Subject: steering servo for our small radio-controlled car

Hello,

We need a steering servo for our car, for new cars and as a spare part. It is a micro position servo without mounting tabs, because it drops into a closed chassis pocket. We expect to take 200,000 a year and aim at 1.50 US dollars each, ex works, with lead and plug.

The pocket is 12.5 mm wide and 24.0 mm long. The output axis is upright, 5.75 mm from the pocket's centre toward the end with the lead slot, which rises from the floor. At the other end a padded bar crosses the last 7 mm, 24 mm above the floor. Our horn has a 4.8 mm, 40-tooth spline that starts 27.6 mm above the floor and is 3.4 mm deep; a 2 mm thread-forming screw holds it. The servo may weigh 11 g.

It must work steadily against 0.45 kg on a 10 mm horn (0.045 N m) and give 0.12 N m for a moment at 4.8 V. Unloaded at 4.8 V it should turn 60 degrees in 0.12 s. Pulses of 500 to 2,500 microseconds command 180 degrees. Free play at the horn should stay under 2 degrees. Children hold the wheels against kerbs, and that must not burn it out.

The receiver gives 4.8 to 6 V and at most 4.8 W at 6 V. Its header has three 0.5 mm square pins at 2.0 mm pitch, plus in the middle, 70 mm along the lead from the pocket. The car runs on dry ground only.

Our manufacturer makes small drives and toys. It has a tool room, turning, gear cutting, stamping, die casting, sintering, moulding and electronics assembly, and the usual suppliers of motors, bearings, sensors, magnets, cable and fasteners.

Regards

The designer's answer:

**What the steering asks of the shaft**

The steady load is 0.45 kg × 9.81 × 0.010 m = 0.044 N m, rated 0.045. The peak is 0.12 N m. Sixty degrees in 0.12 s is 83 rpm. All this must fit a case about 12 mm wide that is low under the chassis bar and tall under the horn.

**Decisions**

1. **A brushed motor and a ratio near 260.** A stock 10 × 8 × 12 mm motor gives 1 mN m stalled and 26,000 rpm unloaded at 4.8 V. Speed allows a ratio of at most 26,000 / 83 = 313. With four meshes at an assumed 85% each, 52% of the torque arrives, so the peak needs at least 0.12 / (0.001 × 0.52) = 231. I take 261. A coreless motor would start faster, but the price aim rules it out.

2. **The motor stands upright beside the sensor.** Lying along the case, the motor and its 2.9 mm shaft take 14.9 mm. The 9 mm sensor brings that to 23.9 mm in a 24.0 mm pocket, before any walls, and the drive would still have to turn a corner. Upright, the 8 mm flats and the 9 mm sensor need 17 mm.

3. **Four meshes on two shafts.** The wheels zigzag between a fixed pin and the output axis, 6.0 mm apart. Three equal meshes would lose less, but would still need 5.8:1 each. At 6.0 mm centres that means a pinion of 1.8 mm pitch diameter, with about 0.3 mm a side for tooth root and wall round a 1.2 mm pin. Four meshes of 47:9, 38:10, 32:8 and 23:7 give 261:1, and the modules grow from 0.2 to 0.4 mm with the torque.

4. **Plastic gears.** At the rated load the last mesh carries 0.045 / 0.0046 m = 9.8 N. Over a 3.9 mm face, module 0.4 and a form factor of about 0.42, that is 15 MPa. At stall it is 45 MPa, against about 65 MPa yield for acetal, without a notch factor; the notch and repeated stalls must be worked out before release. Metal gears would carry more but cost more, and the steady load doesn't need them. Gear 3 and the output gear are acetal. Gears 1 and 2 are PA6, which flows into pinion walls as thin as 0.27 mm.

5. **Plain bearings, far apart.** The output journal, 5.19 mm, runs in a 5.25 mm bore at the top of the tower. A collar lengthens this bore from 1.0 to 1.75 mm. Below, the gear is pressed on the sensor's 1.4 mm steel shaft, which runs through the deck and a thrust boss. At the rated load, horn and tooth forces together are about 15 N; over 5.19 × 1.6 mm that is 1.8 MPa, so ball bearings would only add cost. A push on the horn goes through gear 2 into the thrust boss, not into the sensor.

6. **A potentiometer on the output axis.** It turns with the shaft, so gear play doesn't falsify the reading. Its 210 degrees cover the 180 commanded. A lug on the output gear meets ribs in the tower at 95 degrees each way, before the sensor's own ends at 105.

7. **A case in three layers.** Two half shells split lengthwise would cut the output bore and both pin seats in two. In layers, each seat is a whole hole. The motor end stops at 23.5 mm, under the bar. Only a two-lobed tower, 11.9 and 6.0 mm across, rises to 27.6 mm. The walls are 1.1 mm, thinned to about 0.86 mm beside the largest wheel. Four 1.2 × 20 mm screws from below clamp all three layers.

8. **The board hangs on the motor and the sensor.** It lies under both, and their two tags and three legs are soldered straight into it. Loose wires would double the joints from five to ten.

9. **The lead is held by the case.** Three 1.0 mm wires leave through a notch in the bottom cover. A bead squeezes them to 0.8 mm against a tongue of the middle case, so a tug meets the case before the solder.

10. **Stall and reversal are handled by the controller.** The winding is 4.8 V / 0.6 A = 8 ohms, so a 6 V supply drives at most 0.75 A through a stalled motor. The controller holds the mean motor voltage to 4.8 V. After 2 s of stall it drops to a third, 1.6 V, or about 0.2 A. Before it reverses the motor, it brakes it by shorting its two tags for 60 ms. The sensor can't time this, because the motor can still turn within the gear play when the output stands still. A stock bridge driver does this with two inputs: one for each way, both for the short, neither to let go.

**Making 200,000 a year**

- Case parts: ABS, injection moulded in straight-pull tools without side cores, with 0.5 degrees of draft. The bottom cover's locating ribs rise from its floor for this reason.
- Gears: injection moulded, each wheel in one piece with its pinion or shaft. Three pin gates break off in recesses 0.2 mm deep. Gear 3 is cored to a 1.2 mm web, and the output gear has a ring pocket 2.7 mm deep.
- Fits: shaft bores, pin seats and the output socket are held to ±0.031 mm; the journal, its bore and the motor's seat to ±0.038 mm. General moulding holds about 0.1 mm, so the core pins are lapped to size from first shots.
- Board: two-layer FR4, placed and reflowed in panels, programmed before fitting.
- Bought: motor, brass pinion, potentiometer, 1.2 × 12 mm gear pin, screws, wires and crimp plug.

**Closing it up, from the deck outward**

1. Press the gear pin into the middle case.
2. Snap the potentiometer in from below.
3. Press the pinion on the motor, push the motor in with its marked tag toward the board's plus sign, and glue it.
4. Centre the sensor and drop on gears 1, 2 and 3.
5. Press on the output gear with an anvil under the sensor shaft's tail, which is still open below. Grease the train.
6. Lower the top cover.
7. Fit the board with its lead over tags and legs, and solder. Coming this late, it takes no pressing force through the sensor's legs.
8. Lay the lead in its notch, fit the bottom cover, drive the screws, and check travel, centring, play and current on every servo. For play, the tester rocks the spline lightly each way and reads the angle.

Four screws open the case again. The board is soldered in, so an electrical fault means a new servo.

**Check against the brief**

- Pocket: met. The outermost size is 12.2 × 23.74 mm, which leaves 0.15 and 0.13 mm a side.
- Bar: met. The flat top is at 23.5 mm, and the tower starts 8.75 mm from the pocket's end.
- Horn: met. Axis at 5.75 mm; 4.8 mm, 40-tooth spline from 27.6 to 31.0 mm; 1.7 mm screw hole.
- Mass: met by estimate, about 9 g of the 11 allowed: motor 3.0, case 2.9, gears 0.8, screws and pin 0.9, sensor 0.6, board, lead and plug 1.1.
- Steady torque, 0.045 N m: not shown yet. It takes 0.045 / 0.136 = a third of the stall torque, about 0.2 A, but wear and motor heat decide it: to be tested, and the motor's continuous rating to be got from its maker.
- Peak torque: to be tested. It is 0.001 × 261 × 0.52 = 0.136 N m if each mesh does give 85%.
- Speed: probably missed; to be tested. At full speed it is 26,000 / 261 = 100 rpm, or 0.10 s for 60 degrees, but starting uses about 0.018 s (the rotor's time constant, under Supply) of the 0.02 s in hand, and gear drag probably more than the rest. Tooth counts for a ratio between 231 and 261 have to be worked out.
- Travel: met mechanically, 90 degrees each way with the stops at 95; the response to the pulses is to be tested with the control program.
- Free play under 2 degrees: missed for part of the output. I estimate 1.75 degrees at mid-tolerance and 2 to 2.5 for about a fifth of a lot; to be measured. So the last check measures play on every servo and holds back those over 2 degrees. Narrower fits have still to be worked out: which seats add most to the play, and what limits their core pins can hold over a run. They will cost something in tooling, and about a fifth of each lot is rejected until then.
- Held stall: to be tested, with the control program.
- Supply: missed on reversal with the bridge as modelled. At stall, 0.75 A in the winding leaves 0.05 A for the board within 4.8 W. On a sudden reversal without braking, the turning motor's own voltage, up to 4.8 V, would add to the supply: (6 + 4.8) / 8 = 1.35 A, or 8.1 W. The shorted motor draws nothing from the receiver. Its rotor, taken as a solid cylinder of 1.15 g and 6.6 mm, has 6.3 × 10⁻⁹ kg m². At 0.001 / 0.6 = 0.00167 N m per ampere, its speed falls to 37% in every 6.3 × 10⁻⁹ × 8 / 0.00167² = 0.018 s, so after 60 ms it gives at most 0.17 V. Driving it back then takes (6 + 0.17) / 8 = 0.77 A, which leaves 0.03 A for the board; it needs under 0.01 A. So the winding must have at least 6.17 / 0.79 = 7.8 ohms, even cold, which the motor's maker has to guarantee. The current peak and the delay in steering are to be tested.
- Lead and plug: met. About 80 mm to the plug, three ways at 2.0 mm, plus in the middle.
- Dry ground: to be tested. There is no water to keep out, but without seals dust can enter and wear the gears.
- Volume: not shown. Moulding and machine placement suit it, but mould cavities and assembly hours are still to be planned. While a fifth are rejected for play, 200,000 good servos mean building 200,000 / 0.8 = 250,000.
- Price: not costed. Plastic gears, plain bearings, the brushed motor, the potentiometer and the directly soldered board serve it. The rejects work against it: they add about a quarter to the cost of each good servo until the fits are narrower.

The model doesn't have the narrower fits yet, nor the bridge driver of decision 10: its four MOSFETs are switched by diagonals and can't short the motor.

Weak spots still open:

- There is no slip clutch, so a hard knock on a wheel reaches the teeth. The buyer must say whether the steering has a servo saver; if not, a clutch is needed.
- At stall the end stop takes about 33 N on 0.9 mm², or 37 MPa, and 44 MPa with the horn pressed down by its 0.1 mm of play, which is about what ABS stands. It is for rare contact only, but needs a larger contact area or a stronger plastic.
- The motor fits its pocket both ways round, and only the mark tells them apart; the travel check must find a reversed one.
- About one servo in a thousand may have a tight fit, which the current check must catch.

design.py (build123d, millimetres) builds the pieces and their assembly, and ends with product, the parts list, where each made piece names the folder of its shop programs. Its other words: bodies: what moves as one, the first standing still; joins: how the copies of a body hold; joints: a tree, each at 0 in the pose drawn; couples: gears, screws, belts and cables; cables: drawn only; order: each copy with the way it comes from, and how far; show: about six seconds of the product at work; yearly: how many are made in a year; spec: the ratings, loads, sizes and flows of such a product; drives: what moves each axis; tools: tool points with their payload; tolerances: datums, sizes and fits that matter, by piece.

FILE: design.py
"""Micro servo without mounting tabs: a 9 g position servo with a 261:1 plastic gear train."""
from math import acos, cos, pi, radians, sin, tan

from build123d import *


# Case: x across, y along, the lead end at +y
CASE_W, CASE_L, CORNER_R = 12.1, 23.5, 0.4  # at the seams
BOTTOM_H, MIDDLE_H, TOP_H, TOWER_H = 4.3, 11.9, 7.3, 4.1
WALL, DRAFT, EDGE_R = 1.1, 0.5, 0.2
SEAM_STEP = 0.05  # the middle case stands out so far at its foot
PLAY = 0.05  # between faces that locate each other
LEAD_IN, SMALL_LEAD_IN, INSIDE_R = 0.3, 0.15, 0.3
TOWER_D, LOBE_D, CREASE_R = 11.9, 6.0, 0.3
ROOF_T, COLLAR_D = 1.0, 6.6  # a collar under the roof lengthens the output bearing
PANEL_W, PANEL_L, PANEL_DEPTH, PANEL_Y = 10.0, 6.3, 0.15, -7.5
DIMPLE_D, DIMPLE_DEPTH, DIMPLE_Y = 2.3, 0.45, -7.8
PIP_D, PIP_H = 0.8, 0.15
STUB_Z, STUB_H, STUB_OUT, STUB_R = 1.2, 1.9, 0.12, 0.35
STRIP_W, STRIP_OUT, STRIP_GAP = 9.8, 0.06, 1.5
RELIEF_R, RELIEF_H = 1.3, 1.0  # corner reliefs for the screw heads
SCREW_X, SCREW_Y = 4.65, 10.35
SCREW_D, SCREW_L = 1.2, 20
SCREW_HEAD_D, SCREW_HEAD_H = 2.3, 1.0
SCREW_HOLE, BOSS_R, PILOT_D, PILOT_DEPTH, PILOT_BOSS_R = 1.3, 1.6, 0.95, 6.2, 1.4
LIP_T, LIP_H, RIB_T, PEG_T, PEG_H = 0.95, 0.9, 1.05, 0.65, 0.6
GEAR_2_ROOM_D, GEAR_3_ROOM_D, TOWER_ROOM_D, LOBE_ROOM_D = 10.26, 10.36, 10.1, 4.1  # the walls thin beside the gears
MOTOR_WALL_H, MOTOR_RIB_H, MOTOR_RIB_X, MOTOR_PLAY = 4.0, 7.0, 1.2, 0.05  # motor pocket
CAP_PLAY = 0.15  # round the motor's end cap in the bottom cover
POT_RIB_H, POT_RIB_Y = 3.0, -2.6  # sensor pocket

# Heights above the base
DECK_Z = BOTTOM_H + MIDDLE_H
UNDER_DECK_Z = DECK_Z - WALL
FLAT_Z = DECK_Z + TOP_H
CEILING_Z = FLAT_Z - PANEL_DEPTH - WALL
TOWER_Z = FLAT_Z + TOWER_H
ROOF_Z = TOWER_Z - ROOF_T

# Gear train: module, pinion teeth, wheel teeth, profile shift, pinion tip diameter, wheel tip diameter,
# pressure angle, and how much each tooth is thinned for backlash
MESH_1 = (0.2, 9, 47, 0.5, 2.34, 9.66, 20, 0.02)
MESH_2 = (0.25, 10, 38, 0.4, 3.16, 9.84, 20, 0.02)
MESH_3 = (0.3, 8, 32, 0.5, 3.22, 9.9, 20, 0.012)
MESH_4 = (0.4, 7, 23, 0.25, 3.74, 9.76, 25, 0.01)
TIP_CLEARANCE, ROOT_FILLET = 0.06, 0.38  # in mm, and in modules
FACE_1, FACE_2, FACE_3, FACE_4 = 1.0, 1.2, 2.2, 3.9  # widths of the wheels
WHEEL_GAP, END_PLAY, OUTPUT_PLAY, RUNNING_PLAY = 0.3, 0.05, 0.1, 0.04
WEB_T, HUB_D, RIM_D = 1.2, 4.4, 6.6  # the thick wheels are cored between hub and rim
GATES, GATE_RING_R, OUTPUT_GATE_RING_R, GATE_RECESS_D, GATE_RECESS_DEPTH = 3, 2.4, 3.4, 0.9, 0.2  # pin gates break off below the face

# Axes
OUTPUT_Y = CASE_L / 2 - 6
PIN_Y = OUTPUT_Y - MESH_4[0] * (MESH_4[1] + MESH_4[2]) / 2
MOTOR_Y = PIN_Y - MESH_1[0] * (MESH_1[1] + MESH_1[2]) / 2
TRAVEL, STOP_ANGLE = 90, 95  # each way from neutral
SEAT_LIMIT, BEARING_LIMIT = 0.031, 0.038  # plus or minus, on the shafts' bores and on the large seats

# Gear pin and the stack on it
PIN_D, PIN_L, PIN_TIGHT, PIN_SEAT_PLAY = 1.2, 12, 0.012, 0.01
PIN_BOSS_D, PIN_BOSS_H, PIN_FOOT_D = 3.0, 0.2, 2.4
PIN_Z = ROOF_Z + 0.25 - PIN_L
GEAR_1_Z = DECK_Z + PIN_BOSS_H + END_PLAY
GEAR_2_Z = GEAR_1_Z + FACE_1 + WHEEL_GAP
GEAR_3_Z = GEAR_2_Z + FACE_2 + WHEEL_GAP
OUTPUT_Z = GEAR_3_Z + FACE_3 + WHEEL_GAP
PIN_SEAT_Z = OUTPUT_Z + FACE_4 + 0.2
PINION_H, PINION_BORE = 1.7, 0.98
THRUST_BOSS_D, THRUST_BOSS_GAP = 3.2, 0.1  # on the deck under gear 2, and its gap to the teeth of gear 1

# Output shaft: the fine 4.8 mm, 40-tooth micro servo spline, and a hole for a 2 mm thread-forming horn screw
SPLINE_D, SPLINE_ROOT_D, SPLINE_TEETH, SPLINE_H = 4.8, 4.56, 40, 3.4
BEARING_D, BEARING_PLAY = 5.25, 0.06
JOURNAL_D = BEARING_D - BEARING_PLAY
HORN_HOLE_D, HORN_HOLE_DEPTH = 1.7, 4.5
SHOULDER_D = 6.2  # bears under the tower's collar
LUG_ANGLE, STOP_WIDTH = 2 * 360 / MESH_4[2], 22  # the lug fills two tooth gaps that never mesh
OUTPUT_HUB_D, OUTPUT_RIM_D = 3.2, 5.4
SOCKET_TIGHT = 0.04  # on the sensor's shaft, all round and on the flat

# Motor, 10 x 8 x 12 flat can
MOTOR_D, MOTOR_FLATS, MOTOR_L, MOTOR_CAP_H, CAN_T = 10.0, 8.0, 12.0, 1.2, 0.35
MOTOR_BOSS_D, MOTOR_BOSS_H, MOTOR_REAR_D = 4.0, 0.8, 3.0
MOTOR_SHAFT_D, MOTOR_SHAFT_L = 1.0, 2.9
ARMATURE_D, ARMATURE_L, ARMATURE_Z = 6.6, 5.0, -2.2
TAG_X, TAG_W, TAG_T, TAG_HOLE = 3.3, 0.8, 0.2, 1.0
MARK_D, MARK_DEPTH, MARK_Y = 0.8, 0.1, 1.5  # the dot in the end cap beside the plus tag

# Potentiometer
POT_W, POT_H, POT_CHAMFER, POT_ANGLE = 9.0, 3.2, 2.6, 210
POT_SHAFT_D, POT_FLAT, POT_FLAT_L, POT_GRIP = 1.4, 1.1, 2.2, 3.8
WIPER_D, WIPER_T, WIPER_FLOAT = 5.0, 0.8, 0.2
HOOK_X, HOOK_T, HOOK_W, HOOK_BARB, HOOK_NOSE, HOOK_ROOT = 3.9, 0.5, 2.0, 0.35, 0.9, 2.4
LEG_Y, LEG_PITCH, LEG_W, LEG_T, LEG_HOLE = -0.2, 2.5, 0.6, 0.25, 0.8

# Control board
BOARD_W, BOARD_L, BOARD_T, BOARD_CHAMFER = 9.6, 19.4, 0.8, 2.0
BOARD_Z = UNDER_DECK_Z - MOTOR_L - BOARD_T
BOARD_BOSS_HOLE = MOTOR_REAR_D + 0.2
LEDGE_R, LEDGE_GAP, TAIL = 2.5, 0.25, 0.5  # ledges clear of its corners; how far the tags stand out below it
PAD_Y, PAD_PITCH = 6.7, 1.5

# Lead of 28 AWG wires, and plug: 3-way crimp housing of 2.0 mm pitch for 0.5 mm square pins
WIRE_D = 1.0
NOTCH_W, NOTCH_DRAFT, BEAD_R, PINCH = 3 * WIRE_D + 0.1, 3, 0.4, 0.2
WIRE_Z = BOARD_Z - WIRE_D / 2
PLUG_W, PLUG_L, PLUG_T, PLUG_PITCH = 7.1, 6.4, 2.8, 2.0
FLANGE_L, FLANGE_T, FLANGE_OUT = 1.6, 1.3, 0.35
PLUG_R, FLUTE_W, FLUTE_L = 0.3, 0.25, 1.1  # its corners; the flutes in the flange between the lances
LANCE_W, LANCE_Y, LANCE_L, WINDOW_L = 1.2, 2.3, 2.5, 1.2
KEY_W, KEY_H, KEY_L = 0.6, 0.5, 4.0
ENTRY, ENTRY_MOUTH, ENTRY_Z = 0.65, 1.2, -0.2
CAVITY_W, CAVITY_H, CAVITY_L = 1.5, 1.7, 5.8
CONTACT_T, CONTACT_BOX_L, CONTACT_Y, CONTACT_GAP = 0.15, 2.4, 0.6, 0.35
PLUG_X, PLUG_Y, PLUG_YAW, PLUG_ROLL = 19.3, -16.1, 166, 67
PLUG_Z = PLUG_W / 2 * sin(radians(PLUG_ROLL)) + PLUG_T / 2 * cos(radians(PLUG_ROLL))
# The middle wire outside the case: x, y, z, heading, and how far the ribbon stands on edge
LEAD_WAY = [(0, 18.0, 1.8, 89, 15), (1.0, 23.6, 1.8, 62, 60), (6.5, 28.1, 2.0, 16, 80), (16.6, 27.1, 2.3, -27, 95),
            (23.2, 22.3, 2.4, -51, 95), (27.7, 10.0, 2.8, -86, 75), (25.0, -5.4, 3.4, -113, 55), (21.4, -11.6, 3.7, -119, 62)]

ON_FLOOR = (Align.CENTER, Align.CENTER, Align.MIN)
HANGING = (Align.CENTER, Align.CENTER, Align.MAX)
FROM_REAR = (Align.CENTER, Align.MIN, Align.CENTER)
CORNERS = [(sx, sy) for sx in (-1, 1) for sy in (-1, 1)]
SCREWS = [(sx * SCREW_X, sy * SCREW_Y) for sx, sy in CORNERS]


def polar(r, angle):
    return r * cos(angle), r * sin(angle)


def level(z):
    return Plane.XY.offset(z)


def corner_blocks(r):
    """Four blocks that reach from the case's corners to a radius r round the screws."""
    with BuildSketch() as blocks:
        with Locations([(sx * (SCREW_X + r), sy * (SCREW_Y + r)) for sx, sy in CORNERS]):
            RectangleRounded(4 * r, 4 * r, r)
    return blocks.sketch


def room(width, length, boss_r, mouth, floor):
    """The drafted inside of a case part, from its open side to its closed one, with a screw boss in each corner."""
    with BuildPart() as inside:
        with BuildSketch(level(mouth)):
            Rectangle(width - 2 * WALL, length - 2 * WALL)
            add(corner_blocks(boss_r), mode=Mode.SUBTRACT)
        extrude(amount=floor - mouth)
        draft(inside.faces() - inside.faces().filter_by(Plane.XY), Plane((0, 0, mouth), z_dir=(0, 0, floor - mouth)), DRAFT)
        fillet(inside.edges().filter_by_position(Axis.Z, floor - 0.01, floor + 0.01), INSIDE_R)
    return inside.part


def lead_notch(bottom, inset=0.0):
    """The lead's notch in the bottom cover as seen along y, from a height up to the lower seam."""
    def half(z):
        return NOTCH_W / 2 - inset + (z - BOARD_Z + WIRE_D) * tan(radians(NOTCH_DRAFT))

    with BuildSketch() as notch:
        Polygon((-half(bottom), bottom), (half(bottom), bottom), (half(BOTTOM_H), BOTTOM_H), (-half(BOTTOM_H), BOTTOM_H), align=None)
    return notch.sketch


def sector(inner, outer, middle, width):
    """Part of a ring; its middle is measured from +y."""
    angles = [radians(90 + middle + k * width / 2) for k in (-1, 0, 1)]
    with BuildSketch() as part:
        with BuildLine():
            outside = ThreePointArc(*[polar(outer, a) for a in angles])
            inside = ThreePointArc(*[polar(inner, a) for a in angles])
            Line(inside @ 0, outside @ 0)
            Line(inside @ 1, outside @ 1)
        make_face()
    return part.sketch


def involute_gear(module, teeth, shift, tip_d, root_r, pressure_angle, thinning, first_tooth):
    """Outline of a spur gear; one arc rounds each root from flank to flank."""
    alpha = radians(pressure_angle)
    pitch_r, tip_r = module * teeth / 2, tip_d / 2
    base_r = pitch_r * cos(alpha)
    thickness = module * (pi / 2 + 2 * shift * tan(alpha)) - thinning

    def half_angle(r):
        pressure = acos(min(base_r / r, 1))
        return thickness / (2 * pitch_r) + tan(alpha) - alpha - tan(pressure) + pressure

    foot_r, pitch = max(base_r, root_r + ROOT_FILLET * module), 2 * pi / teeth
    radii = [foot_r + (tip_r - foot_r) * k for k in (0, 0.1, 0.3, 0.6, 1)]
    with BuildSketch() as gear:
        with BuildLine():
            for k in range(teeth):
                middle = radians(first_tooth) + k * pitch
                flanks = [Spline([polar(r, middle + side * half_angle(r)) for r in radii]) for side in (-1, 1)]
                ThreePointArc(flanks[0] @ 1, polar(tip_r, middle), flanks[1] @ 1)
                ThreePointArc(flanks[1] @ 0, polar(root_r, middle + pitch / 2), polar(foot_r, middle + pitch - half_angle(foot_r)))
        make_face()
    return gear.sketch


def root_radius(mesh, mate_tip_d):
    module, pinion_teeth, wheel_teeth = mesh[:3]
    return module * (pinion_teeth + wheel_teeth) / 2 - TIP_CLEARANCE - mate_tip_d / 2


def pinion_outline(mesh, toward):
    """One tooth points toward the wheel: 90 is +y."""
    module, teeth, _, shift, tip_d, wheel_tip_d, angle, thinning = mesh
    return involute_gear(module, teeth, shift, tip_d, root_radius(mesh, wheel_tip_d), angle, thinning, toward)


def wheel_outline(mesh, toward):
    """One gap points toward the pinion."""
    module, _, teeth, shift, pinion_tip_d, tip_d, angle, thinning = mesh
    return involute_gear(module, teeth, -shift, tip_d, root_radius(mesh, pinion_tip_d), angle, thinning, toward + 180 / teeth)


def gate_places(ring_r):
    """A ring of gates on a gear's underside, the first toward +y."""
    return [polar(ring_r, pi / 2 + k * 2 * pi / GATES) for k in range(GATES)]


def gate_recesses(ring_r):
    with BuildPart() as recesses:
        with Locations(gate_places(ring_r)):
            Cone(GATE_RECESS_D / 2, GATE_RECESS_D / 2 - PLAY, GATE_RECESS_DEPTH, align=ON_FLOOR)
    return recesses.part


def flatted_round(d, across_flat):
    with BuildSketch() as section:
        Circle(d / 2)
        with Locations((0, across_flat - d / 2)):
            Rectangle(d, d, align=(Align.CENTER, Align.MIN), mode=Mode.SUBTRACT)
    return section.sketch


def can_outline(inset):
    with BuildSketch() as outline:
        Circle(MOTOR_D / 2 - inset)
        Rectangle(MOTOR_D + 1, MOTOR_FLATS - 2 * inset, mode=Mode.INTERSECT)
    return outline.sketch


def motor_pocket(start, end, start_play, flat_play):
    """The room that the motor takes out of walls and screw bosses; it narrows by the draft from start to end."""
    r, depth = MOTOR_D / 2 + start_play, abs(end - start)
    with BuildPart() as pocket:
        with Locations(Plane((0, MOTOR_Y, start), x_dir=(1, 0, 0), z_dir=(0, 0, end - start))):
            Cone(r, r - depth * tan(radians(DRAFT)), depth, align=ON_FLOOR)
            Box(CASE_W, MOTOR_FLATS + 2 * flat_play, depth, align=ON_FLOOR, mode=Mode.INTERSECT)
    return pocket.part


def make_top_cover():
    """Origin: the middle of its rim."""
    ceiling, seat, roof, top = CEILING_Z - DECK_Z, PIN_SEAT_Z - DECK_Z, ROOF_Z - DECK_Z, TOP_H + TOWER_H
    with BuildPart() as cover:
        # the mould parts under the tab stubs
        with BuildSketch(level(STUB_Z)) as waist:
            RectangleRounded(CASE_W, CASE_L, CORNER_R)
        extrude(amount=TOP_H - STUB_Z, taper=DRAFT)
        extrude(waist.sketch, amount=-STUB_Z, taper=DRAFT)
        fillet(cover.edges().group_by(Axis.Z)[-1], EDGE_R)
        with BuildSketch(level(STUB_Z)):
            with Locations((0, CASE_L / 2 + STUB_OUT - WALL / 2), (0, -CASE_L / 2 - STUB_OUT + WALL / 2)):
                RectangleRounded(CASE_W, WALL, STUB_R)
        extrude(amount=STUB_H, taper=DRAFT)
        with BuildSketch(level(STUB_Z)):
            with GridLocations((STRIP_W + STRIP_GAP) / 2, CASE_L + 2 * STRIP_OUT - WALL / 2, 2, 2):
                Rectangle((STRIP_W - STRIP_GAP) / 2, WALL / 2)
        extrude(amount=-STUB_Z + PLAY * 2, taper=DRAFT)
        # two-lobed tower
        for y, d in ((OUTPUT_Y, TOWER_D), (PIN_Y, LOBE_D)):
            with BuildSketch(level(ceiling)):
                with Locations((0, y)):
                    Circle(d / 2)
            extrude(amount=top - ceiling, taper=DRAFT)
        upright = cover.edges().filter_by_position(Axis.Z, TOP_H + EDGE_R, top - EDGE_R)
        fillet(upright.filter_by_position(Axis.Y, PIN_Y + PLAY, OUTPUT_Y - PLAY), CREASE_R)
        fillet(cover.edges().group_by(Axis.Z)[-1], EDGE_R)
        # label panel and dimple
        with BuildSketch(level(TOP_H)):
            with Locations((0, PANEL_Y)):
                RectangleRounded(PANEL_W, PANEL_L, CORNER_R)
        extrude(amount=-PANEL_DEPTH, taper=10, mode=Mode.SUBTRACT)
        ball_r = (DIMPLE_D ** 2 / 4 + DIMPLE_DEPTH ** 2) / (2 * DIMPLE_DEPTH)
        dimple_z = TOP_H - PANEL_DEPTH - DIMPLE_DEPTH
        with Locations((0, DIMPLE_Y, dimple_z + ball_r)):
            Sphere(ball_r, mode=Mode.SUBTRACT)
        with Locations((0, DIMPLE_Y, dimple_z - PIP_H)):
            Cone(PIP_D / 2, PIP_D / 2 - PLAY, 2 * PIP_H, align=ON_FLOOR)
        # gear room
        add(room(CASE_W, CASE_L, PILOT_BOSS_R, 0, ceiling), mode=Mode.SUBTRACT)
        for y, d, start, end in ((OUTPUT_Y, GEAR_2_ROOM_D, 0, ceiling), (PIN_Y, GEAR_3_ROOM_D, 0, ceiling),
                                 (OUTPUT_Y, TOWER_ROOM_D, ceiling, roof), (PIN_Y, LOBE_ROOM_D, ceiling, roof)):
            with BuildSketch(level(start)):
                with Locations((0, y)):
                    Circle(d / 2)
            extrude(amount=end - start, taper=DRAFT, mode=Mode.SUBTRACT)
        with Locations((0, DIMPLE_Y, ceiling)):
            Cone(PIP_D, DIMPLE_D * 0.7, DIMPLE_DEPTH, align=HANGING)  # keeps the wall under the dimple
        # seat of the gear pin
        with BuildSketch(level(roof)):
            with Locations((0, PIN_Y)):
                Circle(PIN_BOSS_D / 2)
            with Locations((0, PIN_Y - LOBE_D / 4)):
                Rectangle(RIB_T, LOBE_D / 4)
        extrude(amount=PIN_SEAT_Z - ROOF_Z)
        with Locations((0, PIN_Y, seat)):
            Cylinder((PIN_D + PIN_SEAT_PLAY) / 2, PIN_Z + PIN_L + 2 * PLAY - PIN_SEAT_Z, align=ON_FLOOR, mode=Mode.SUBTRACT)
            Cone(PIN_D / 2 + SMALL_LEAD_IN, PIN_D / 2, SMALL_LEAD_IN, align=ON_FLOOR, mode=Mode.SUBTRACT)
        # bearing collar and end stops
        with BuildSketch(level(roof)):
            with Locations((0, OUTPUT_Y)):
                Circle(COLLAR_D / 2)
                for way in (-1, 1):
                    add(sector(BEARING_D / 2, TOWER_D / 2 - WALL / 2, way * (STOP_ANGLE + (LUG_ANGLE + STOP_WIDTH) / 2), STOP_WIDTH))
        extrude(amount=PIN_SEAT_Z - ROOF_Z)
        # output bearing
        with Locations((0, OUTPUT_Y, seat)):
            Cylinder(BEARING_D / 2, top - seat, align=ON_FLOOR, mode=Mode.SUBTRACT)
            Cone(BEARING_D / 2 + SMALL_LEAD_IN, BEARING_D / 2, SMALL_LEAD_IN, align=ON_FLOOR, mode=Mode.SUBTRACT)
        # pilot holes
        with Locations(SCREWS):
            Cylinder(PILOT_D / 2, PILOT_DEPTH, align=ON_FLOOR, mode=Mode.SUBTRACT)
            Cone(SCREW_HOLE / 2, PILOT_D / 2, LEAD_IN, align=ON_FLOOR, mode=Mode.SUBTRACT)
    return cover.part


def make_middle_case():
    """Origin: the middle of its lower rim."""
    width, length, under = CASE_W + 2 * SEAM_STEP, CASE_L + 2 * SEAM_STEP, MIDDLE_H - WALL
    flat, thrust_h = MOTOR_FLATS / 2 + MOTOR_PLAY, GEAR_2_Z - END_PLAY - DECK_Z
    with BuildPart() as case:
        with BuildSketch():
            RectangleRounded(width, length, CORNER_R + SEAM_STEP)
        extrude(amount=MIDDLE_H, taper=DRAFT)
        add(room(width, length, BOSS_R, 0, under), mode=Mode.SUBTRACT)
        # motor pocket: the side walls cradle the can, a cross wall and two ribs hold its flats
        add(motor_pocket(0, under, MOTOR_PLAY + under * tan(radians(DRAFT)), MOTOR_PLAY), mode=Mode.SUBTRACT)
        with BuildSketch(level(under)):
            with Locations((0, MOTOR_Y + flat)):
                Rectangle(CASE_W - WALL, WALL, align=(Align.CENTER, Align.MIN))
        extrude(amount=-MOTOR_WALL_H, taper=DRAFT)
        with BuildSketch(level(under)):
            with Locations((-MOTOR_RIB_X, MOTOR_Y - flat), (MOTOR_RIB_X, MOTOR_Y - flat)):
                Rectangle(RIB_T, 1.3, align=(Align.CENTER, Align.MAX))
        extrude(amount=-MOTOR_RIB_H, taper=DRAFT)
        # sensor pocket
        with BuildSketch(level(under)):
            with Locations([(way * (POT_W / 2 + PLAY + WALL / 2), OUTPUT_Y + POT_RIB_Y) for way in (-1, 1)]):
                Rectangle(WALL, RIB_T)
        extrude(amount=-POT_RIB_H, taper=DRAFT)
        # thrust boss: the output shaft's lower bearing; a push on the spline comes down on it through gear 2
        with BuildSketch(level(MIDDLE_H)):
            with Locations((0, OUTPUT_Y)):
                Circle(THRUST_BOSS_D / 2)
            with Locations((0, PIN_Y)):
                Circle(MESH_1[5] / 2 + THRUST_BOSS_GAP, mode=Mode.SUBTRACT)
        extrude(amount=thrust_h, dir=(0, 0, 1))
        # boss of the gear pin, on both sides of the deck; its foot stands clear of the sensor
        for start, height, d in ((MIDDLE_H, PIN_BOSS_H, PIN_BOSS_D), (under, PIN_Z - RIB_T - UNDER_DECK_Z, PIN_FOOT_D)):
            with BuildSketch(level(start)):
                with Locations((0, PIN_Y)):
                    Circle(d / 2)
            extrude(amount=height, taper=DRAFT)
        with Locations((0, PIN_Y, MIDDLE_H + PIN_BOSS_H)):
            CounterSinkHole((PIN_D - PIN_TIGHT) / 2, PIN_D / 2 + SMALL_LEAD_IN, DECK_Z + PIN_BOSS_H - PIN_Z, 60)
        # the motor's seat, the bore for the sensor's shaft, windows for the sensor's hooks
        for y, d, play in ((MOTOR_Y, MOTOR_BOSS_D, PLAY), (OUTPUT_Y, POT_SHAFT_D, RUNNING_PLAY)):
            with Locations((0, y, under)):
                Cylinder((d + play) / 2, WALL + thrust_h, align=ON_FLOOR, mode=Mode.SUBTRACT)
                Cone(d / 2 + LEAD_IN, d / 2, LEAD_IN, align=ON_FLOOR, mode=Mode.SUBTRACT)
        window = HOOK_T + HOOK_BARB + 2 * PLAY
        with Locations([(way * (HOOK_X + PLAY - window / 2), OUTPUT_Y, under) for way in (-1, 1)]):
            Box(window, HOOK_W + 2 * PLAY, WALL, align=ON_FLOOR, mode=Mode.SUBTRACT)
        # lips that locate the top cover
        with BuildSketch(level(MIDDLE_H)):
            with GridLocations(0, CASE_L - 2 * (WALL + PLAY) - LIP_T, 1, 2):
                Rectangle(2 * (SCREW_X - PILOT_BOSS_R - PLAY), LIP_T)
        extrude(amount=LIP_H, taper=DRAFT)
        chamfer(case.edges().filter_by_position(Axis.Z, MIDDLE_H + LIP_H - 0.01, MIDDLE_H + LIP_H + 0.01), EDGE_R)
        # tongue that shuts the notch over the lead
        with BuildSketch(Plane.XZ.offset(-CASE_L / 2)):
            with Locations((0, -BOTTOM_H)):
                add(lead_notch(BOARD_Z, PLAY))
        extrude(amount=WALL - SEAM_STEP)
        # screw holes, drafted like the walls beside them
        with Locations(SCREWS):
            Cone(SCREW_HOLE / 2 + MIDDLE_H * tan(radians(DRAFT)), SCREW_HOLE / 2, MIDDLE_H, align=ON_FLOOR, mode=Mode.SUBTRACT)
    return case.part


def make_bottom_cover():
    """Origin: the middle of its base."""
    boss_r, ledge, notch_floor = BOSS_R + PLAY, BOARD_Z - LEDGE_GAP, BOARD_Z - WIRE_D
    with BuildPart() as cover:
        with BuildSketch(level(BOTTOM_H)):
            RectangleRounded(CASE_W, CASE_L, CORNER_R)
        extrude(amount=-BOTTOM_H, taper=DRAFT)
        fillet(cover.edges().group_by(Axis.Z)[0], EDGE_R)
        extrude(corner_blocks(RELIEF_R), amount=RELIEF_H, dir=(0, 0, 1), mode=Mode.SUBTRACT)
        add(room(CASE_W, CASE_L, boss_r, BOTTOM_H, WALL), mode=Mode.SUBTRACT)
        # ledges roof the reliefs, and catch the board in a fall
        with BuildSketch(level(WALL)):
            add(corner_blocks(LEDGE_R))
            Rectangle(CASE_W - WALL, CASE_L - WALL, mode=Mode.INTERSECT)
        extrude(amount=ledge - WALL)
        # walls and screw bosses stand clear of the motor's end cap, with a lead-in
        add(motor_pocket(BOTTOM_H, ledge, CAP_PLAY, CAP_PLAY), mode=Mode.SUBTRACT)
        with Locations((0, MOTOR_Y, BOTTOM_H)):
            Cone(MOTOR_D / 2 + CAP_PLAY - SMALL_LEAD_IN, MOTOR_D / 2 + CAP_PLAY + SMALL_LEAD_IN, 2 * LEAD_IN, align=HANGING, mode=Mode.SUBTRACT)
        # ribs that rise from the floor and locate the middle case
        with BuildSketch(level(WALL)):
            with GridLocations(2 * (SCREW_X - boss_r) - RIB_T, CASE_L - 2 * WALL - PEG_T, 2, 2):
                Rectangle(RIB_T, PEG_T)
        extrude(amount=BOTTOM_H + PEG_H - WALL)
        chamfer(cover.edges().group_by(Axis.Z)[-1], EDGE_R)
        # notch for the lead, and the bead that pinches it against the middle case's tongue
        with BuildSketch(Plane.XZ.offset(-CASE_L / 2)):
            add(lead_notch(notch_floor))
        extrude(amount=2 * WALL, mode=Mode.SUBTRACT)
        with Locations((0, (CASE_L - WALL) / 2, notch_floor + PINCH - BEAD_R)):
            Cylinder(BEAD_R, NOTCH_W + WALL, rotation=(0, 90, 0))
        with Locations(SCREWS):
            Cylinder(SCREW_HOLE / 2, BOTTOM_H, align=ON_FLOOR, mode=Mode.SUBTRACT)
    return cover.part


def make_output_gear():
    """Origin: the middle of its underside."""
    shoulder, tower = PIN_SEAT_Z - OUTPUT_PLAY - OUTPUT_Z, TOWER_Z - OUTPUT_Z
    top, pocket, step = tower + SPLINE_H, FACE_4 - WEB_T, pi / SPLINE_TEETH
    with BuildPart() as gear:
        with BuildSketch():
            with BuildLine():
                mean_r = (SPLINE_D + SPLINE_ROOT_D) / 4
                for k in range(2 * SPLINE_TEETH):  # a round crest and a round root in turn
                    r = (SPLINE_ROOT_D if k % 2 else SPLINE_D) / 2
                    ThreePointArc(polar(mean_r, (k - 0.5) * step), polar(r, k * step), polar(mean_r, (k + 0.5) * step))
            make_face()
        extrude(amount=top)
        with BuildSketch(Plane.XZ):  # lead-in for the horn
            Polygon((SPLINE_D / 2 - EDGE_R, top), (SPLINE_D / 2 + EDGE_R, top - 2 * EDGE_R), (SPLINE_D / 2 + EDGE_R, top), align=None)
        revolve(axis=Axis.Z, mode=Mode.SUBTRACT)
        Cylinder(JOURNAL_D / 2, tower, align=ON_FLOOR)
        # wheel, thrust shoulder and stop lug
        extrude(wheel_outline(MESH_4, -90), amount=FACE_4, dir=(0, 0, 1))
        Cylinder(SHOULDER_D / 2, shoulder, align=ON_FLOOR)
        with BuildSketch():
            add(sector(COLLAR_D / 2 + 2 * PLAY, MESH_4[5] / 2, 0, LUG_ANGLE))
        extrude(amount=ROOF_Z - OUTPUT_PLAY - END_PLAY - OUTPUT_Z, dir=(0, 0, 1))
        with BuildSketch():
            Circle(OUTPUT_RIM_D / 2)
            Circle(OUTPUT_HUB_D / 2, mode=Mode.SUBTRACT)
        extrude(amount=pocket, taper=2, mode=Mode.SUBTRACT)
        fillet(gear.edges().filter_by_position(Axis.Z, pocket - 0.01, pocket + 0.01), INSIDE_R)
        add(gate_recesses(OUTPUT_GATE_RING_R), mode=Mode.SUBTRACT)
        # socket, pressed on the sensor's shaft: the round part takes the bending, the flat above it drives
        socket_d = POT_SHAFT_D - SOCKET_TIGHT
        Cylinder(socket_d / 2, POT_GRIP - POT_FLAT_L + 2 * PLAY, align=ON_FLOOR, mode=Mode.SUBTRACT)
        extrude(flatted_round(socket_d, POT_FLAT - SOCKET_TIGHT), amount=POT_GRIP, dir=(0, 0, 1), mode=Mode.SUBTRACT)
        Cone(socket_d / 2 + 2 * PLAY, socket_d / 2, LEAD_IN, align=ON_FLOOR, mode=Mode.SUBTRACT)
        with Locations((0, 0, top)):
            CounterSinkHole(HORN_HOLE_D / 2, HORN_HOLE_D / 2 + SMALL_LEAD_IN, HORN_HOLE_DEPTH, 90)
    return gear.part


def compound_gear(wheel, face, pinion, height, shaft_d):
    """A wheel with the next mesh's pinion on top, free on its shaft. Origin: the middle of its underside"""
    with BuildPart() as gear:
        extrude(wheel, amount=face, dir=(0, 0, 1))
        extrude(pinion, amount=height, dir=(0, 0, 1))
        if face > WEB_T:
            with BuildSketch(level(face)):
                Circle(RIM_D / 2)
                Circle(HUB_D / 2, mode=Mode.SUBTRACT)
            extrude(amount=WEB_T - face, mode=Mode.SUBTRACT)
            fillet(gear.edges().filter_by_position(Axis.Z, WEB_T - 0.01, WEB_T + 0.01), EDGE_R)
        bore_r = (shaft_d + RUNNING_PLAY) / 2
        Cylinder(bore_r, height, align=ON_FLOOR, mode=Mode.SUBTRACT)
        Cone(bore_r + SMALL_LEAD_IN, bore_r, SMALL_LEAD_IN, align=ON_FLOOR, mode=Mode.SUBTRACT)
        add(gate_recesses(GATE_RING_R), mode=Mode.SUBTRACT)
    return gear.part


def make_gear_1():
    return compound_gear(wheel_outline(MESH_1, -90), FACE_1, pinion_outline(MESH_2, 90), GEAR_3_Z - END_PLAY - GEAR_1_Z, PIN_D)


def make_gear_2():
    return compound_gear(wheel_outline(MESH_2, -90), FACE_2, pinion_outline(MESH_3, -90), OUTPUT_Z - END_PLAY - GEAR_2_Z, POT_SHAFT_D)


def make_gear_3():
    return compound_gear(wheel_outline(MESH_3, 90), FACE_3, pinion_outline(MESH_4, 90), PIN_SEAT_Z - 2 * END_PLAY - GEAR_3_Z, PIN_D)


def make_pinion():
    """A stock brass pinion, pressed on the motor's shaft. Origin: the middle of its underside"""
    with BuildPart() as pinion:
        extrude(pinion_outline(MESH_1, 90), amount=PINION_H, dir=(0, 0, 1))
        Cylinder(PINION_BORE / 2, PINION_H, align=ON_FLOOR, mode=Mode.SUBTRACT)
        Cone(PINION_BORE / 2 + 2 * PLAY, PINION_BORE / 2, 2 * PLAY, align=ON_FLOOR, mode=Mode.SUBTRACT)
    return pinion.part


def make_control_board():
    """Origin: the middle of its underside"""
    with BuildPart() as board:
        with BuildSketch() as outline:
            Rectangle(BOARD_W, BOARD_L)
            chamfer(outline.vertices(), BOARD_CHAMFER)
            with Locations((0, MOTOR_Y)):
                Circle(BOARD_BOSS_HOLE / 2, mode=Mode.SUBTRACT)
                with GridLocations(2 * TAG_X, 0, 2, 1):
                    Circle(TAG_HOLE / 2, mode=Mode.SUBTRACT)
            with Locations((0, LEG_Y)):
                with GridLocations(LEG_PITCH, 0, 3, 1):
                    Circle(LEG_HOLE / 2, mode=Mode.SUBTRACT)
        extrude(amount=BOARD_T)
    return board.part


def make_gear_pin():
    """ISO 2338"""
    with BuildPart() as pin:
        Cylinder(PIN_D / 2, PIN_L, align=ON_FLOOR)
        chamfer(pin.edges().filter_by(GeomType.CIRCLE), PIN_D / 10)
    return pin.part


def make_case_screw():
    """Thread-forming pan head screw with a cross recess."""
    with BuildPart() as screw:
        Cylinder(SCREW_HEAD_D / 2, SCREW_HEAD_H, align=ON_FLOOR)
        fillet(screw.edges().group_by(Axis.Z)[-1], 0.4)
        Cylinder(SCREW_D / 2, SCREW_L - 1, align=HANGING)
        with Locations((0, 0, -SCREW_L)):
            Cone(0.1, SCREW_D / 2, 1, align=ON_FLOOR)
        for plane in (Plane.XZ, Plane.YZ):
            with BuildSketch(plane):
                Polygon((-0.65, SCREW_HEAD_H), (-0.2, 0.3), (0.2, 0.3), (0.65, SCREW_HEAD_H), align=None)
            extrude(amount=0.15, both=True, mode=Mode.SUBTRACT)
    return screw.part


def make_motor_can():
    """The motor's pieces have their origin in the middle of its front face"""
    depth = MOTOR_L - MOTOR_CAP_H
    with BuildPart() as can:
        extrude(can_outline(0), amount=depth, dir=(0, 0, -1))
        fillet(can.edges().group_by(Axis.Z)[-1], 0.5)
        with BuildSketch(level(-CAN_T)):
            add(can_outline(CAN_T))
        extrude(amount=-depth, mode=Mode.SUBTRACT)
        Cylinder(MOTOR_BOSS_D / 2, MOTOR_BOSS_H, align=ON_FLOOR)
        chamfer(can.edges().group_by(Axis.Z)[-1], EDGE_R)
        Cylinder(MOTOR_SHAFT_D / 2 + 0.02, MOTOR_L, mode=Mode.SUBTRACT)
    return can.part


def make_motor_magnet():
    with BuildPart() as magnet:
        with BuildSketch(level(ARMATURE_Z + 1)):
            add(sector(ARMATURE_D / 2 + 0.2, MOTOR_D / 2 - CAN_T, -90, 100))
        extrude(amount=-ARMATURE_L - 2)
    return magnet.part


def make_motor_cap():
    with BuildPart() as cap:
        with BuildSketch(level(-MOTOR_L)):
            add(can_outline(0))
        extrude(amount=MOTOR_CAP_H)
        with Locations((0, 0, -MOTOR_L)):
            Cylinder(MOTOR_REAR_D / 2, BOARD_T, align=HANGING)
            Cylinder(MOTOR_SHAFT_D / 2 + 0.02, 2 * MOTOR_CAP_H, mode=Mode.SUBTRACT)
            with GridLocations(2 * TAG_X, 0, 2, 1):
                Box(TAG_T, TAG_W, MOTOR_CAP_H, align=ON_FLOOR, mode=Mode.SUBTRACT)
            with Locations((-TAG_X, MARK_Y)):
                Cylinder(MARK_D / 2, MARK_DEPTH, align=ON_FLOOR, mode=Mode.SUBTRACT)
    return cap.part


def make_motor_brush():
    """A solder tag whose leaf lies on the commutator."""
    foot, leaf_z = -MOTOR_L - BOARD_T - TAIL, MOTOR_CAP_H - MOTOR_L + 0.5
    with BuildPart() as brush:
        with Locations((TAG_X, 0, foot)):
            Box(TAG_T, TAG_W, leaf_z + TAG_W - foot, align=ON_FLOOR)
        with BuildSketch(level(leaf_z)):
            with BuildLine():
                Polyline((TAG_X, 0), (TAG_X, 0.8), (-0.8, 0.8), (-0.8, 0.9), (TAG_X + TAG_T / 2, 0.9), (TAG_X + TAG_T / 2, 0), close=True)
            make_face()
        extrude(amount=TAG_W, dir=(0, 0, 1))
    return brush.part


def make_motor_rotor():
    """Shaft, three-pole armature with its windings, and commutator."""
    with BuildPart() as rotor:
        with Locations((0, 0, 0.1 - MOTOR_L)):
            Cylinder(MOTOR_SHAFT_D / 2, MOTOR_L - 0.1 + MOTOR_SHAFT_L, align=ON_FLOOR)
        chamfer(rotor.edges().filter_by(GeomType.CIRCLE), 0.1)
        with BuildSketch(level(ARMATURE_Z)):
            for angle in (0, 120, 240):
                add(sector(ARMATURE_D / 2 - 0.6, ARMATURE_D / 2, angle, 100))
        extrude(amount=-ARMATURE_L)
        with BuildSketch(level(ARMATURE_Z + 1)):
            with PolarLocations(1.5, 3, start_angle=90):
                RectangleRounded(2.6, 2.2, 0.4)
        extrude(amount=-ARMATURE_L - 2)
        with Locations((0, 0, MOTOR_CAP_H - MOTOR_L + END_PLAY)):
            Cylinder(0.79, MOTOR_L - MOTOR_CAP_H - CAN_T - 2 * END_PLAY, align=ON_FLOOR)
    return rotor.part


def make_pot_body():
    """The potentiometer's pieces have their origin where its axis meets the deck's underside"""
    catch, knee, foot = WALL + 2 * PLAY, 0.6 - POT_H, BOARD_Z - TAIL - UNDER_DECK_Z
    with BuildPart() as body:
        with BuildSketch() as outline:
            Rectangle(POT_W, POT_W)
            chamfer(outline.vertices().group_by(Axis.Y)[-1], POT_CHAMFER)
        extrude(amount=-POT_H)
        # two snap hooks, each free in a slot
        slot = POT_W / 2 - (HOOK_X - HOOK_T - HOOK_BARB - PLAY)
        with GridLocations(POT_W - slot, 0, 2, 1):
            Box(slot, HOOK_W + 0.8, HOOK_ROOT, align=HANGING, mode=Mode.SUBTRACT)
        with BuildSketch(Plane.XZ):
            Polygon((HOOK_X - HOOK_T, -HOOK_ROOT), (HOOK_X, -HOOK_ROOT), (HOOK_X, catch), (HOOK_X + HOOK_BARB, catch),
                    (HOOK_X - 0.15, catch + HOOK_NOSE), (HOOK_X - HOOK_T, catch + HOOK_NOSE), align=None)
            mirror(about=Plane.YZ)
        extrude(amount=HOOK_W / 2, both=True)
        # bearing, and the room of the wiper, whose spring follows the shaft's end float
        Cylinder((POT_SHAFT_D + PLAY) / 2, POT_H, align=HANGING, mode=Mode.SUBTRACT)
        with Locations((0, 0, -POT_H / 2)):
            Cylinder(WIPER_D / 2 + 0.2, WIPER_T + 2 * WIPER_FLOAT, mode=Mode.SUBTRACT)
        # three legs, bent down to the board
        for k in (-1, 0, 1):
            with BuildSketch(Plane.YZ.offset(k * LEG_PITCH)):
                with BuildLine():
                    FilletPolyline((-POT_W / 2, knee), (LEG_Y - OUTPUT_Y, knee), (LEG_Y - OUTPUT_Y, foot), radius=0.5)
                trace(line_width=LEG_T)
            extrude(amount=LEG_W / 2, both=True)
    return body.part


def make_pot_shaft():
    """Its tail lies flush in the sensor's back, where an anvil bears it while the output gear is pressed on."""
    tip = OUTPUT_Z + POT_GRIP - UNDER_DECK_Z
    with BuildPart() as shaft:
        with Locations((0, 0, -POT_H)):
            Cylinder(POT_SHAFT_D / 2, POT_H + tip, align=ON_FLOOR)
        with Locations((0, 0, -POT_H / 2)):
            Cylinder(WIPER_D / 2, WIPER_T)
        with Locations((0, POT_FLAT, tip)):
            Box(POT_SHAFT_D, POT_SHAFT_D, POT_FLAT_L, align=HANGING, mode=Mode.SUBTRACT)
        chamfer(shaft.edges().group_by(Axis.Z)[-1], SMALL_LEAD_IN)
    return shaft.part


def make_plug_housing():
    """Origin: the middle of its rear face; it mates toward +y, and its lances are on +z."""
    face, inner, tip, catch = PLUG_T / 2, ENTRY_Z + CAVITY_H / 2, LANCE_Y + LANCE_L, CAVITY_L - CONTACT_BOX_L
    with BuildPart() as plug:
        Box(PLUG_W, PLUG_L, PLUG_T, align=FROM_REAR)
        fillet(plug.edges().filter_by(Axis.Y) + plug.edges().filter_by(Axis.Z).group_by(Axis.Y)[-1] + plug.edges().filter_by(Axis.X).group_by(Axis.Y)[-1], PLUG_R)
        with BuildPart() as flange:
            with Locations((0, PLUG_L + FLANGE_OUT - FLANGE_L, face + FLANGE_OUT - FLANGE_T / 2)):
                Box(PLUG_W, FLANGE_L, FLANGE_T, align=FROM_REAR)
            fillet(flange.edges().group_by(Axis.Z)[-1], EDGE_R)
        with Locations([(way * PLUG_PITCH / 2, PLUG_L + FLANGE_OUT - FLANGE_L, face + FLANGE_OUT) for way in (-1, 1)]):
            Box(FLUTE_W, FLUTE_L, FLANGE_OUT, align=(Align.CENTER, Align.MIN, Align.MAX), mode=Mode.SUBTRACT)
        with Locations((0, PLUG_L - KEY_L, -face - KEY_H / 2)):
            Box(KEY_W, KEY_L, KEY_H, align=FROM_REAR)
        for x in (-PLUG_PITCH, 0, PLUG_PITCH):
            with Locations((x, 0, ENTRY_Z)):
                Box(CAVITY_W, CAVITY_L, CAVITY_H, align=FROM_REAR, mode=Mode.SUBTRACT)
                Box(ENTRY, PLUG_L, ENTRY, align=FROM_REAR, mode=Mode.SUBTRACT)
            with BuildSketch(Plane.XZ.offset(-PLUG_L)):
                with Locations((x, ENTRY_Z)):
                    Rectangle(ENTRY_MOUTH, ENTRY_MOUTH)
            extrude(amount=LEAD_IN, taper=45, mode=Mode.SUBTRACT)
            with Locations((x, LANCE_Y, face)):
                Box(CAVITY_W, LANCE_L + WINDOW_L, PLUG_T / 2 + 0.4, align=FROM_REAR, mode=Mode.SUBTRACT)
            with BuildSketch(Plane.YZ.offset(x)):
                Polygon((LANCE_Y, inner), (catch, inner - CONTACT_T), (catch, inner), (tip, inner), (tip, face + 0.15),
                        (tip - 0.4, face + FLANGE_OUT), (LANCE_Y + 0.8, face + FLANGE_OUT), (LANCE_Y, face), align=None)
            extrude(amount=LANCE_W / 2, both=True)
    return plug.part


def make_plug_contact():
    """A crimp barrel and a box that takes the pin"""
    box_y = CAVITY_L - CONTACT_BOX_L
    with BuildPart() as contact:
        with BuildSketch(Plane.XZ.offset(-CONTACT_Y)):
            Circle(WIRE_D / 2 + CONTACT_T)
            Circle(WIRE_D / 2, mode=Mode.SUBTRACT)
        extrude(amount=CONTACT_Y - box_y)
        with Locations((0, box_y, 0)):
            Box(CAVITY_W, CONTACT_BOX_L, CAVITY_H, align=FROM_REAR)
        with Locations((0, box_y + CONTACT_T, 0)):
            Box(CAVITY_W - 2 * CONTACT_T, CONTACT_BOX_L, CAVITY_H - 2 * CONTACT_T, align=FROM_REAR, mode=Mode.SUBTRACT)
        with BuildSketch():  # two leaves close on the pin
            wall, gap, nip = CAVITY_W / 2 - CONTACT_T, CONTACT_GAP / 2, CAVITY_L - CONTACT_BOX_L / 2
            Polygon((wall, CAVITY_L), (gap, nip), (gap + CONTACT_T, nip), (wall + CONTACT_T / 2, CAVITY_L - CONTACT_T), align=None)
            mirror(about=Plane.YZ)
        extrude(amount=ENTRY_MOUTH / 3, both=True)
    return contact.part


AT_MOTOR = Pos(0, MOTOR_Y, UNDER_DECK_Z)
AT_POT = Pos(0, OUTPUT_Y, UNDER_DECK_Z)
AT_PLUG = Pos(PLUG_X, PLUG_Y, PLUG_Z) * Rot(0, 0, PLUG_YAW) * Rot(0, PLUG_ROLL, 0)


def wire(side, finish):
    """One wire from its pad to its contact; side: -1 signal, 0 plus, 1 ground."""
    along = [0, 1, 0]
    points = [((side * PAD_PITCH, PAD_Y, WIRE_Z), along), ((side * WIRE_D, CASE_L / 2 - WALL, WIRE_Z), along), ((side * WIRE_D, CASE_L / 2 + 1, WIRE_Z), along)]
    for x, y, z, heading, roll in LEAD_WAY:
        place = Pos(x, y, z) * Rot(0, 0, heading - 90) * Rot(0, roll, 0)
        points.append(((place * Pos(side * WIRE_D, 0, 0)).position, [*polar(1, radians(heading)), 0]))
    for y in (0, CAVITY_L - CONTACT_BOX_L):
        points.append(((AT_PLUG * Pos(side * PLUG_PITCH, y, ENTRY_Z)).position, [*polar(1, radians(PLUG_YAW + 90)), 0]))
    return {"d": WIRE_D, "finish": finish, "through": [["case", list(point), way] for point, way in points]}


def fit(on_axis, d, limit):
    """A round seat whose size is held within a limit either way."""
    return {"at": on_axis, "d": d, "size": [-limit, limit]}

if __name__ == "__main__":
    screw, magnet, brush, contact = make_case_screw(), make_motor_magnet(), make_motor_brush(), make_plug_contact()
    assembly = Compound(children=[
        Location((0, 0, BOTTOM_H)) * make_middle_case(),  # Middle case-1
        Location((0, 0, DECK_Z)) * make_top_cover(),  # Top cover-1
        Location((0, 0, 0)) * make_bottom_cover(),  # Bottom cover-1
        *[Location((x, y, RELIEF_H), (180, 0, 0)) * screw for x, y in SCREWS],  # Case screw
        Location((0, PIN_Y, PIN_Z)) * make_gear_pin(),  # Gear pin-1
        Location((0, MOTOR_Y, UNDER_DECK_Z + MOTOR_SHAFT_L - PINION_H)) * make_pinion(),  # Pinion-1
        Location((0, PIN_Y, GEAR_1_Z)) * make_gear_1(),  # Gear 1-1
        Location((0, OUTPUT_Y, GEAR_2_Z)) * make_gear_2(),  # Gear 2-1
        Location((0, PIN_Y, GEAR_3_Z)) * make_gear_3(),  # Gear 3-1
        Location((0, OUTPUT_Y, OUTPUT_Z)) * make_output_gear(),  # Output gear-1
        AT_MOTOR * make_motor_can(),  # Motor can-1
        AT_MOTOR * make_motor_cap(),  # Motor end cap-1
        AT_MOTOR * make_motor_rotor(),  # Motor rotor-1
        *[AT_MOTOR * Rot(0, 0, angle) * magnet for angle in (0, 180)],  # Motor magnet
        *[AT_MOTOR * Rot(0, 0, angle) * brush for angle in (0, 180)],  # Motor brush
        AT_POT * make_pot_body(),  # Potentiometer body-1
        AT_POT * make_pot_shaft(),  # Potentiometer shaft-1
        Location((0, 0, BOARD_Z)) * make_control_board(),  # Control board-1
        AT_PLUG * make_plug_housing(),  # Plug housing-1
        *[AT_PLUG * Pos(k * PLUG_PITCH, 0, ENTRY_Z) * contact for k in (-1, 0, 1)],  # Plug contact
    ])

MOTOR = "brushed DC micro motor 10 x 8 x 12, shaft 1, 4.8 V 26000 rpm, stall 1 mN m at 0.6 A, clockwise with plus on the marked tag"
POT = f"servo potentiometer 9 mm, 5k linear, {POT_ANGLE} degrees, snap-in, flatted through shaft {POT_SHAFT_D} with {WIPER_FLOAT} of end float"
PLUG = "crimp plug, 3 ways, 2.0 mm pitch, 2 A, with socket contacts"
BLACK, IVORY = "#3d393b plastic", "#efece2 plastic"
UP, DOWN = [0, 0, 1], [0, 0, -1]
MOTOR_COPIES = ["Motor can-1", "Motor end cap-1", "Motor rotor-1", "Motor magnet-1", "Motor magnet-2", "Motor brush-1", "Motor brush-2"]
POT_COPIES = ["Potentiometer body-1", "Potentiometer shaft-1"]

product = {
    "name": "Micro servo without mounting tabs",
    "yearly": 200000,
    "pieces": {
        "Middle case": {"folder": "middle_case", "material": "ABS", "finish": BLACK},
        "Top cover": {"folder": "top_cover", "material": "ABS", "finish": BLACK},
        "Bottom cover": {"folder": "bottom_cover", "material": "ABS", "finish": BLACK},
        "Output gear": {"folder": "output_gear", "material": "acetal (POM)", "finish": "#d4c24c plastic"},
        "Gear 3": {"folder": "gear_3", "material": "acetal (POM)", "finish": IVORY},
        "Gear 2": {"folder": "gear_2", "material": "PA6", "finish": IVORY},
        "Gear 1": {"folder": "gear_1", "material": "PA6", "finish": IVORY},
        "Control board": {"folder": "control_board", "material": "FR4", "finish": "green plastic"},
        "Pinion": {"bought": f"brass motor pinion, module {MESH_1[0]}, {MESH_1[1]} teeth, bore {PINION_BORE}", "material": "brass C360", "finish": "brass"},
        "Gear pin": {"bought": f"ISO2338 {PIN_D}x{PIN_L}"},
        "Case screw": {"bought": f"TAPPING {SCREW_D}x{SCREW_L}", "finish": "blackened steel"},
        "Motor can": {"bought": MOTOR, "material": "steel", "finish": "zinc steel", "grams": 1.2},
        "Motor magnet": {"bought": MOTOR, "material": "ferrite", "finish": "dark grey plastic", "grams": 0.25},
        "Motor end cap": {"bought": MOTOR, "material": "PA6-GF30", "finish": "black plastic", "grams": 0.12},
        "Motor brush": {"bought": MOTOR, "material": "phosphor bronze", "finish": "brass", "grams": 0.01},
        "Motor rotor": {"bought": MOTOR, "material": "steel", "finish": "copper", "grams": 1.15},
        "Potentiometer body": {"bought": POT, "material": "PA6", "finish": "#6fc24a plastic", "grams": 0.4},
        "Potentiometer shaft": {"bought": POT, "material": "steel", "finish": "steel", "grams": 0.2},
        "Plug housing": {"bought": PLUG, "material": "PA6", "finish": "#ecebe6 plastic", "grams": 0.1},
        "Plug contact": {"bought": PLUG, "material": "phosphor bronze", "finish": "tin", "grams": 0.03},
    },
    # The train's seats are moulded on core pins that are lapped to size from first shots.
    "tolerances": {
        "Middle case": {"features": [
            fit([0, OUTPUT_Y, MIDDLE_H - WALL / 2], POT_SHAFT_D + RUNNING_PLAY, SEAT_LIMIT),
            fit([0, PIN_Y, MIDDLE_H - WALL / 2], PIN_D - PIN_TIGHT, SEAT_LIMIT),
            fit([0, MOTOR_Y, MIDDLE_H - WALL / 2], MOTOR_BOSS_D + PLAY, BEARING_LIMIT)]},
        "Top cover": {"features": [
            fit([0, OUTPUT_Y, ROOF_Z - DECK_Z + ROOF_T / 4], BEARING_D, BEARING_LIMIT),
            fit([0, PIN_Y, ROOF_Z - DECK_Z - ROOF_T / 4], PIN_D + PIN_SEAT_PLAY, SEAT_LIMIT)]},
        "Output gear": {"features": [
            fit([0, 0, TOWER_Z - OUTPUT_Z - ROOF_T / 2], JOURNAL_D, BEARING_LIMIT),
            fit([0, 0, (POT_GRIP - POT_FLAT_L) / 2], POT_SHAFT_D - SOCKET_TIGHT, SEAT_LIMIT)]},
        **{f"Gear {k}": {"features": [fit([0, 0, FACE_1 / 2], shaft_d + RUNNING_PLAY, SEAT_LIMIT)]} for k, shaft_d in ((1, PIN_D), (2, POT_SHAFT_D), (3, PIN_D))},
    },
    "bodies": {
        "case": ["Middle case-1"],
        "output": ["Output gear-1", "Potentiometer shaft-1"],
        "gear 3": ["Gear 3-1"],
        "gear 2": ["Gear 2-1"],
        "gear 1": ["Gear 1-1"],
        "rotor": ["Motor rotor-1", "Pinion-1"],
    },
    "joins": [
        ["Gear pin-1", "Middle case-1", "press"],  # a light press for assembly; the deck and the small lobe shut it in
        ["Pinion-1", "Motor rotor-1", "press"],  # an anvil pin bears the shaft's tail through the end cap
        ["Output gear-1", "Potentiometer shaft-1", "press"],  # to the socket's floor; the flat drives, and the tower's collar keeps the gear on
        ["Motor can-1", "Middle case-1", "glue"],
        ["Potentiometer body-1", "Middle case-1", "snap"],
        *[[f"Motor brush-{k}", "Control board-1", "solder"] for k in (1, 2)],
        ["Potentiometer body-1", "Control board-1", "solder"],
    ],
    # The output's range is the controller's; its lug meets the stops in the tower 5 degrees further each way.
    # Gear 2 turns on the sensor's shaft, which turns with the output; its hinge is counted from the case
    "joints": [
        {"name": "output", "type": "hinge", "on": "case", "moves": "output", "at": [0, OUTPUT_Y, ROOF_Z], "axis": UP, "range": [-TRAVEL, TRAVEL]},
        {"name": "gear 3", "type": "hinge", "on": "case", "moves": "gear 3", "at": [0, PIN_Y, GEAR_3_Z], "axis": UP},
        {"name": "gear 2", "type": "hinge", "on": "case", "moves": "gear 2", "at": [0, OUTPUT_Y, GEAR_2_Z], "axis": UP},
        {"name": "gear 1", "type": "hinge", "on": "case", "moves": "gear 1", "at": [0, PIN_Y, GEAR_1_Z], "axis": UP},
        {"name": "rotor", "type": "hinge", "on": "case", "moves": "rotor", "at": [0, MOTOR_Y, UNDER_DECK_Z], "axis": UP},
    ],
    "couples": [
        {"follows": "gear 3", "drive": "output", "ratio": -MESH_4[2] / MESH_4[1], "between": ["Gear 3-1", "Output gear-1"]},
        {"follows": "gear 2", "drive": "gear 3", "ratio": -MESH_3[2] / MESH_3[1], "between": ["Gear 2-1", "Gear 3-1"]},
        {"follows": "gear 1", "drive": "gear 2", "ratio": -MESH_2[2] / MESH_2[1], "between": ["Gear 1-1", "Gear 2-1"]},
        {"follows": "rotor", "drive": "gear 1", "ratio": -MESH_1[2] / MESH_1[1], "between": ["Pinion-1", "Gear 1-1"]},
    ],
    # At 4.8 V, 1 mN m x 261 x 0.85 a mesh gives 0.136 N m stalled; unloaded, 26000 rpm / 261 is 60 degrees in 0.10 s.
    # On a higher supply the controller shortens its drive pulses, so that the motor sees no more than that.
    "drives": [{"joint": "output", "by": ["Motor can-1", "Motor rotor-1"], "rated": 0.045, "peak": 0.135, "speed": 595, "brake": False}],
    # The payload is 0.45 kg on a 10 mm horn; none comes with the servo, so it stands on the shaft's end
    "tools": [{"on": "Output gear-1", "at": [0, OUTPUT_Y, TOWER_Z + SPLINE_H], "payload_kg": 0.45}],
    # Rail VM: 4.8 to 6 V from the receiver, 0.8 A stalled, by the red and brown wires (28 AWG) and the 2 A plug to the bridge.
    # Rail VDD: VM less a diode's drop, 4.1 to 5.4 V, 3 mA, to the controller and the potentiometer.
    # Motor: on a bridge of four 2.5 A MOSFETs, switched by diagonals with dead time, its two tags soldered into the board.
    # Potentiometer: its three legs soldered into the board, the wiper on the PIC10F322's converter input, the clockwise end on VDD.
    # Command: the yellow wire, held low by 100k, through 4k7 to the controller. There is no brake, fuse or stop button.
    # The controller is programmed before the board is fitted: it closes the loop, eases off in a long stall and lets go without pulses.
    # The case pinches the wires by a fifth where they leave it; they are drawn round
    "cables": [wire(-1, "#f6b93b plastic"), wire(0, "#d0432f plastic"), wire(1, "#5a413d plastic")],
    # The sensor is snapped in by its back, and the output gear pressed on, while the case is still open below.
    # The motor goes in with its marked tag toward -x, where the board has its plus sign.
    # The board, with the lead on it, then goes over the tags and legs, down to the motor's end cap, and is soldered.
    # The lead comes with its plug crimped on; the plug is laid down last
    "order": [
        {"put": ["Middle case-1"]},
        {"put": ["Gear pin-1"], "from": UP, "travel": 6},
        {"put": POT_COPIES, "from": DOWN, "travel": 26},
        {"group": "motor", "steps": [
            {"put": MOTOR_COPIES},
            {"put": ["Pinion-1"], "from": UP, "travel": 4},
        ]},
        {"put": ["@motor"], "from": DOWN, "travel": 18},
        {"put": ["Gear 1-1"], "from": UP, "travel": 12},
        {"put": ["Gear 2-1"], "from": UP, "travel": 12},
        {"put": ["Gear 3-1"], "from": UP, "travel": 10},
        {"put": ["Output gear-1"], "from": UP, "travel": 8},
        {"put": ["Top cover-1"], "from": UP, "travel": 18},
        {"put": ["Control board-1"], "from": DOWN, "travel": 4},
        {"put": ["Bottom cover-1"], "from": DOWN, "travel": 6},
        {"put": [f"Case screw-{k}" for k in (1, 2, 3, 4)], "from": DOWN, "travel": 22},
        {"put": ["Plug housing-1", "Plug contact-1", "Plug contact-2", "Plug contact-3"], "from": UP, "travel": 10},
    ],
    "show": [
        {"move": {"output": TRAVEL}, "seconds": 1.2},
        {"move": {"output": -TRAVEL}, "seconds": 2},
        {"move": {"output": 45}, "seconds": 1.2},
        {"move": {"output": -45}, "seconds": 1},
        {"move": {"output": 0}, "seconds": 0.6},
    ],
    "spec": {"grams": 9, "volts": 6, "watts": 4.8, "loads": [{"joint": "output", "newton_metres": 0.045}]},
}
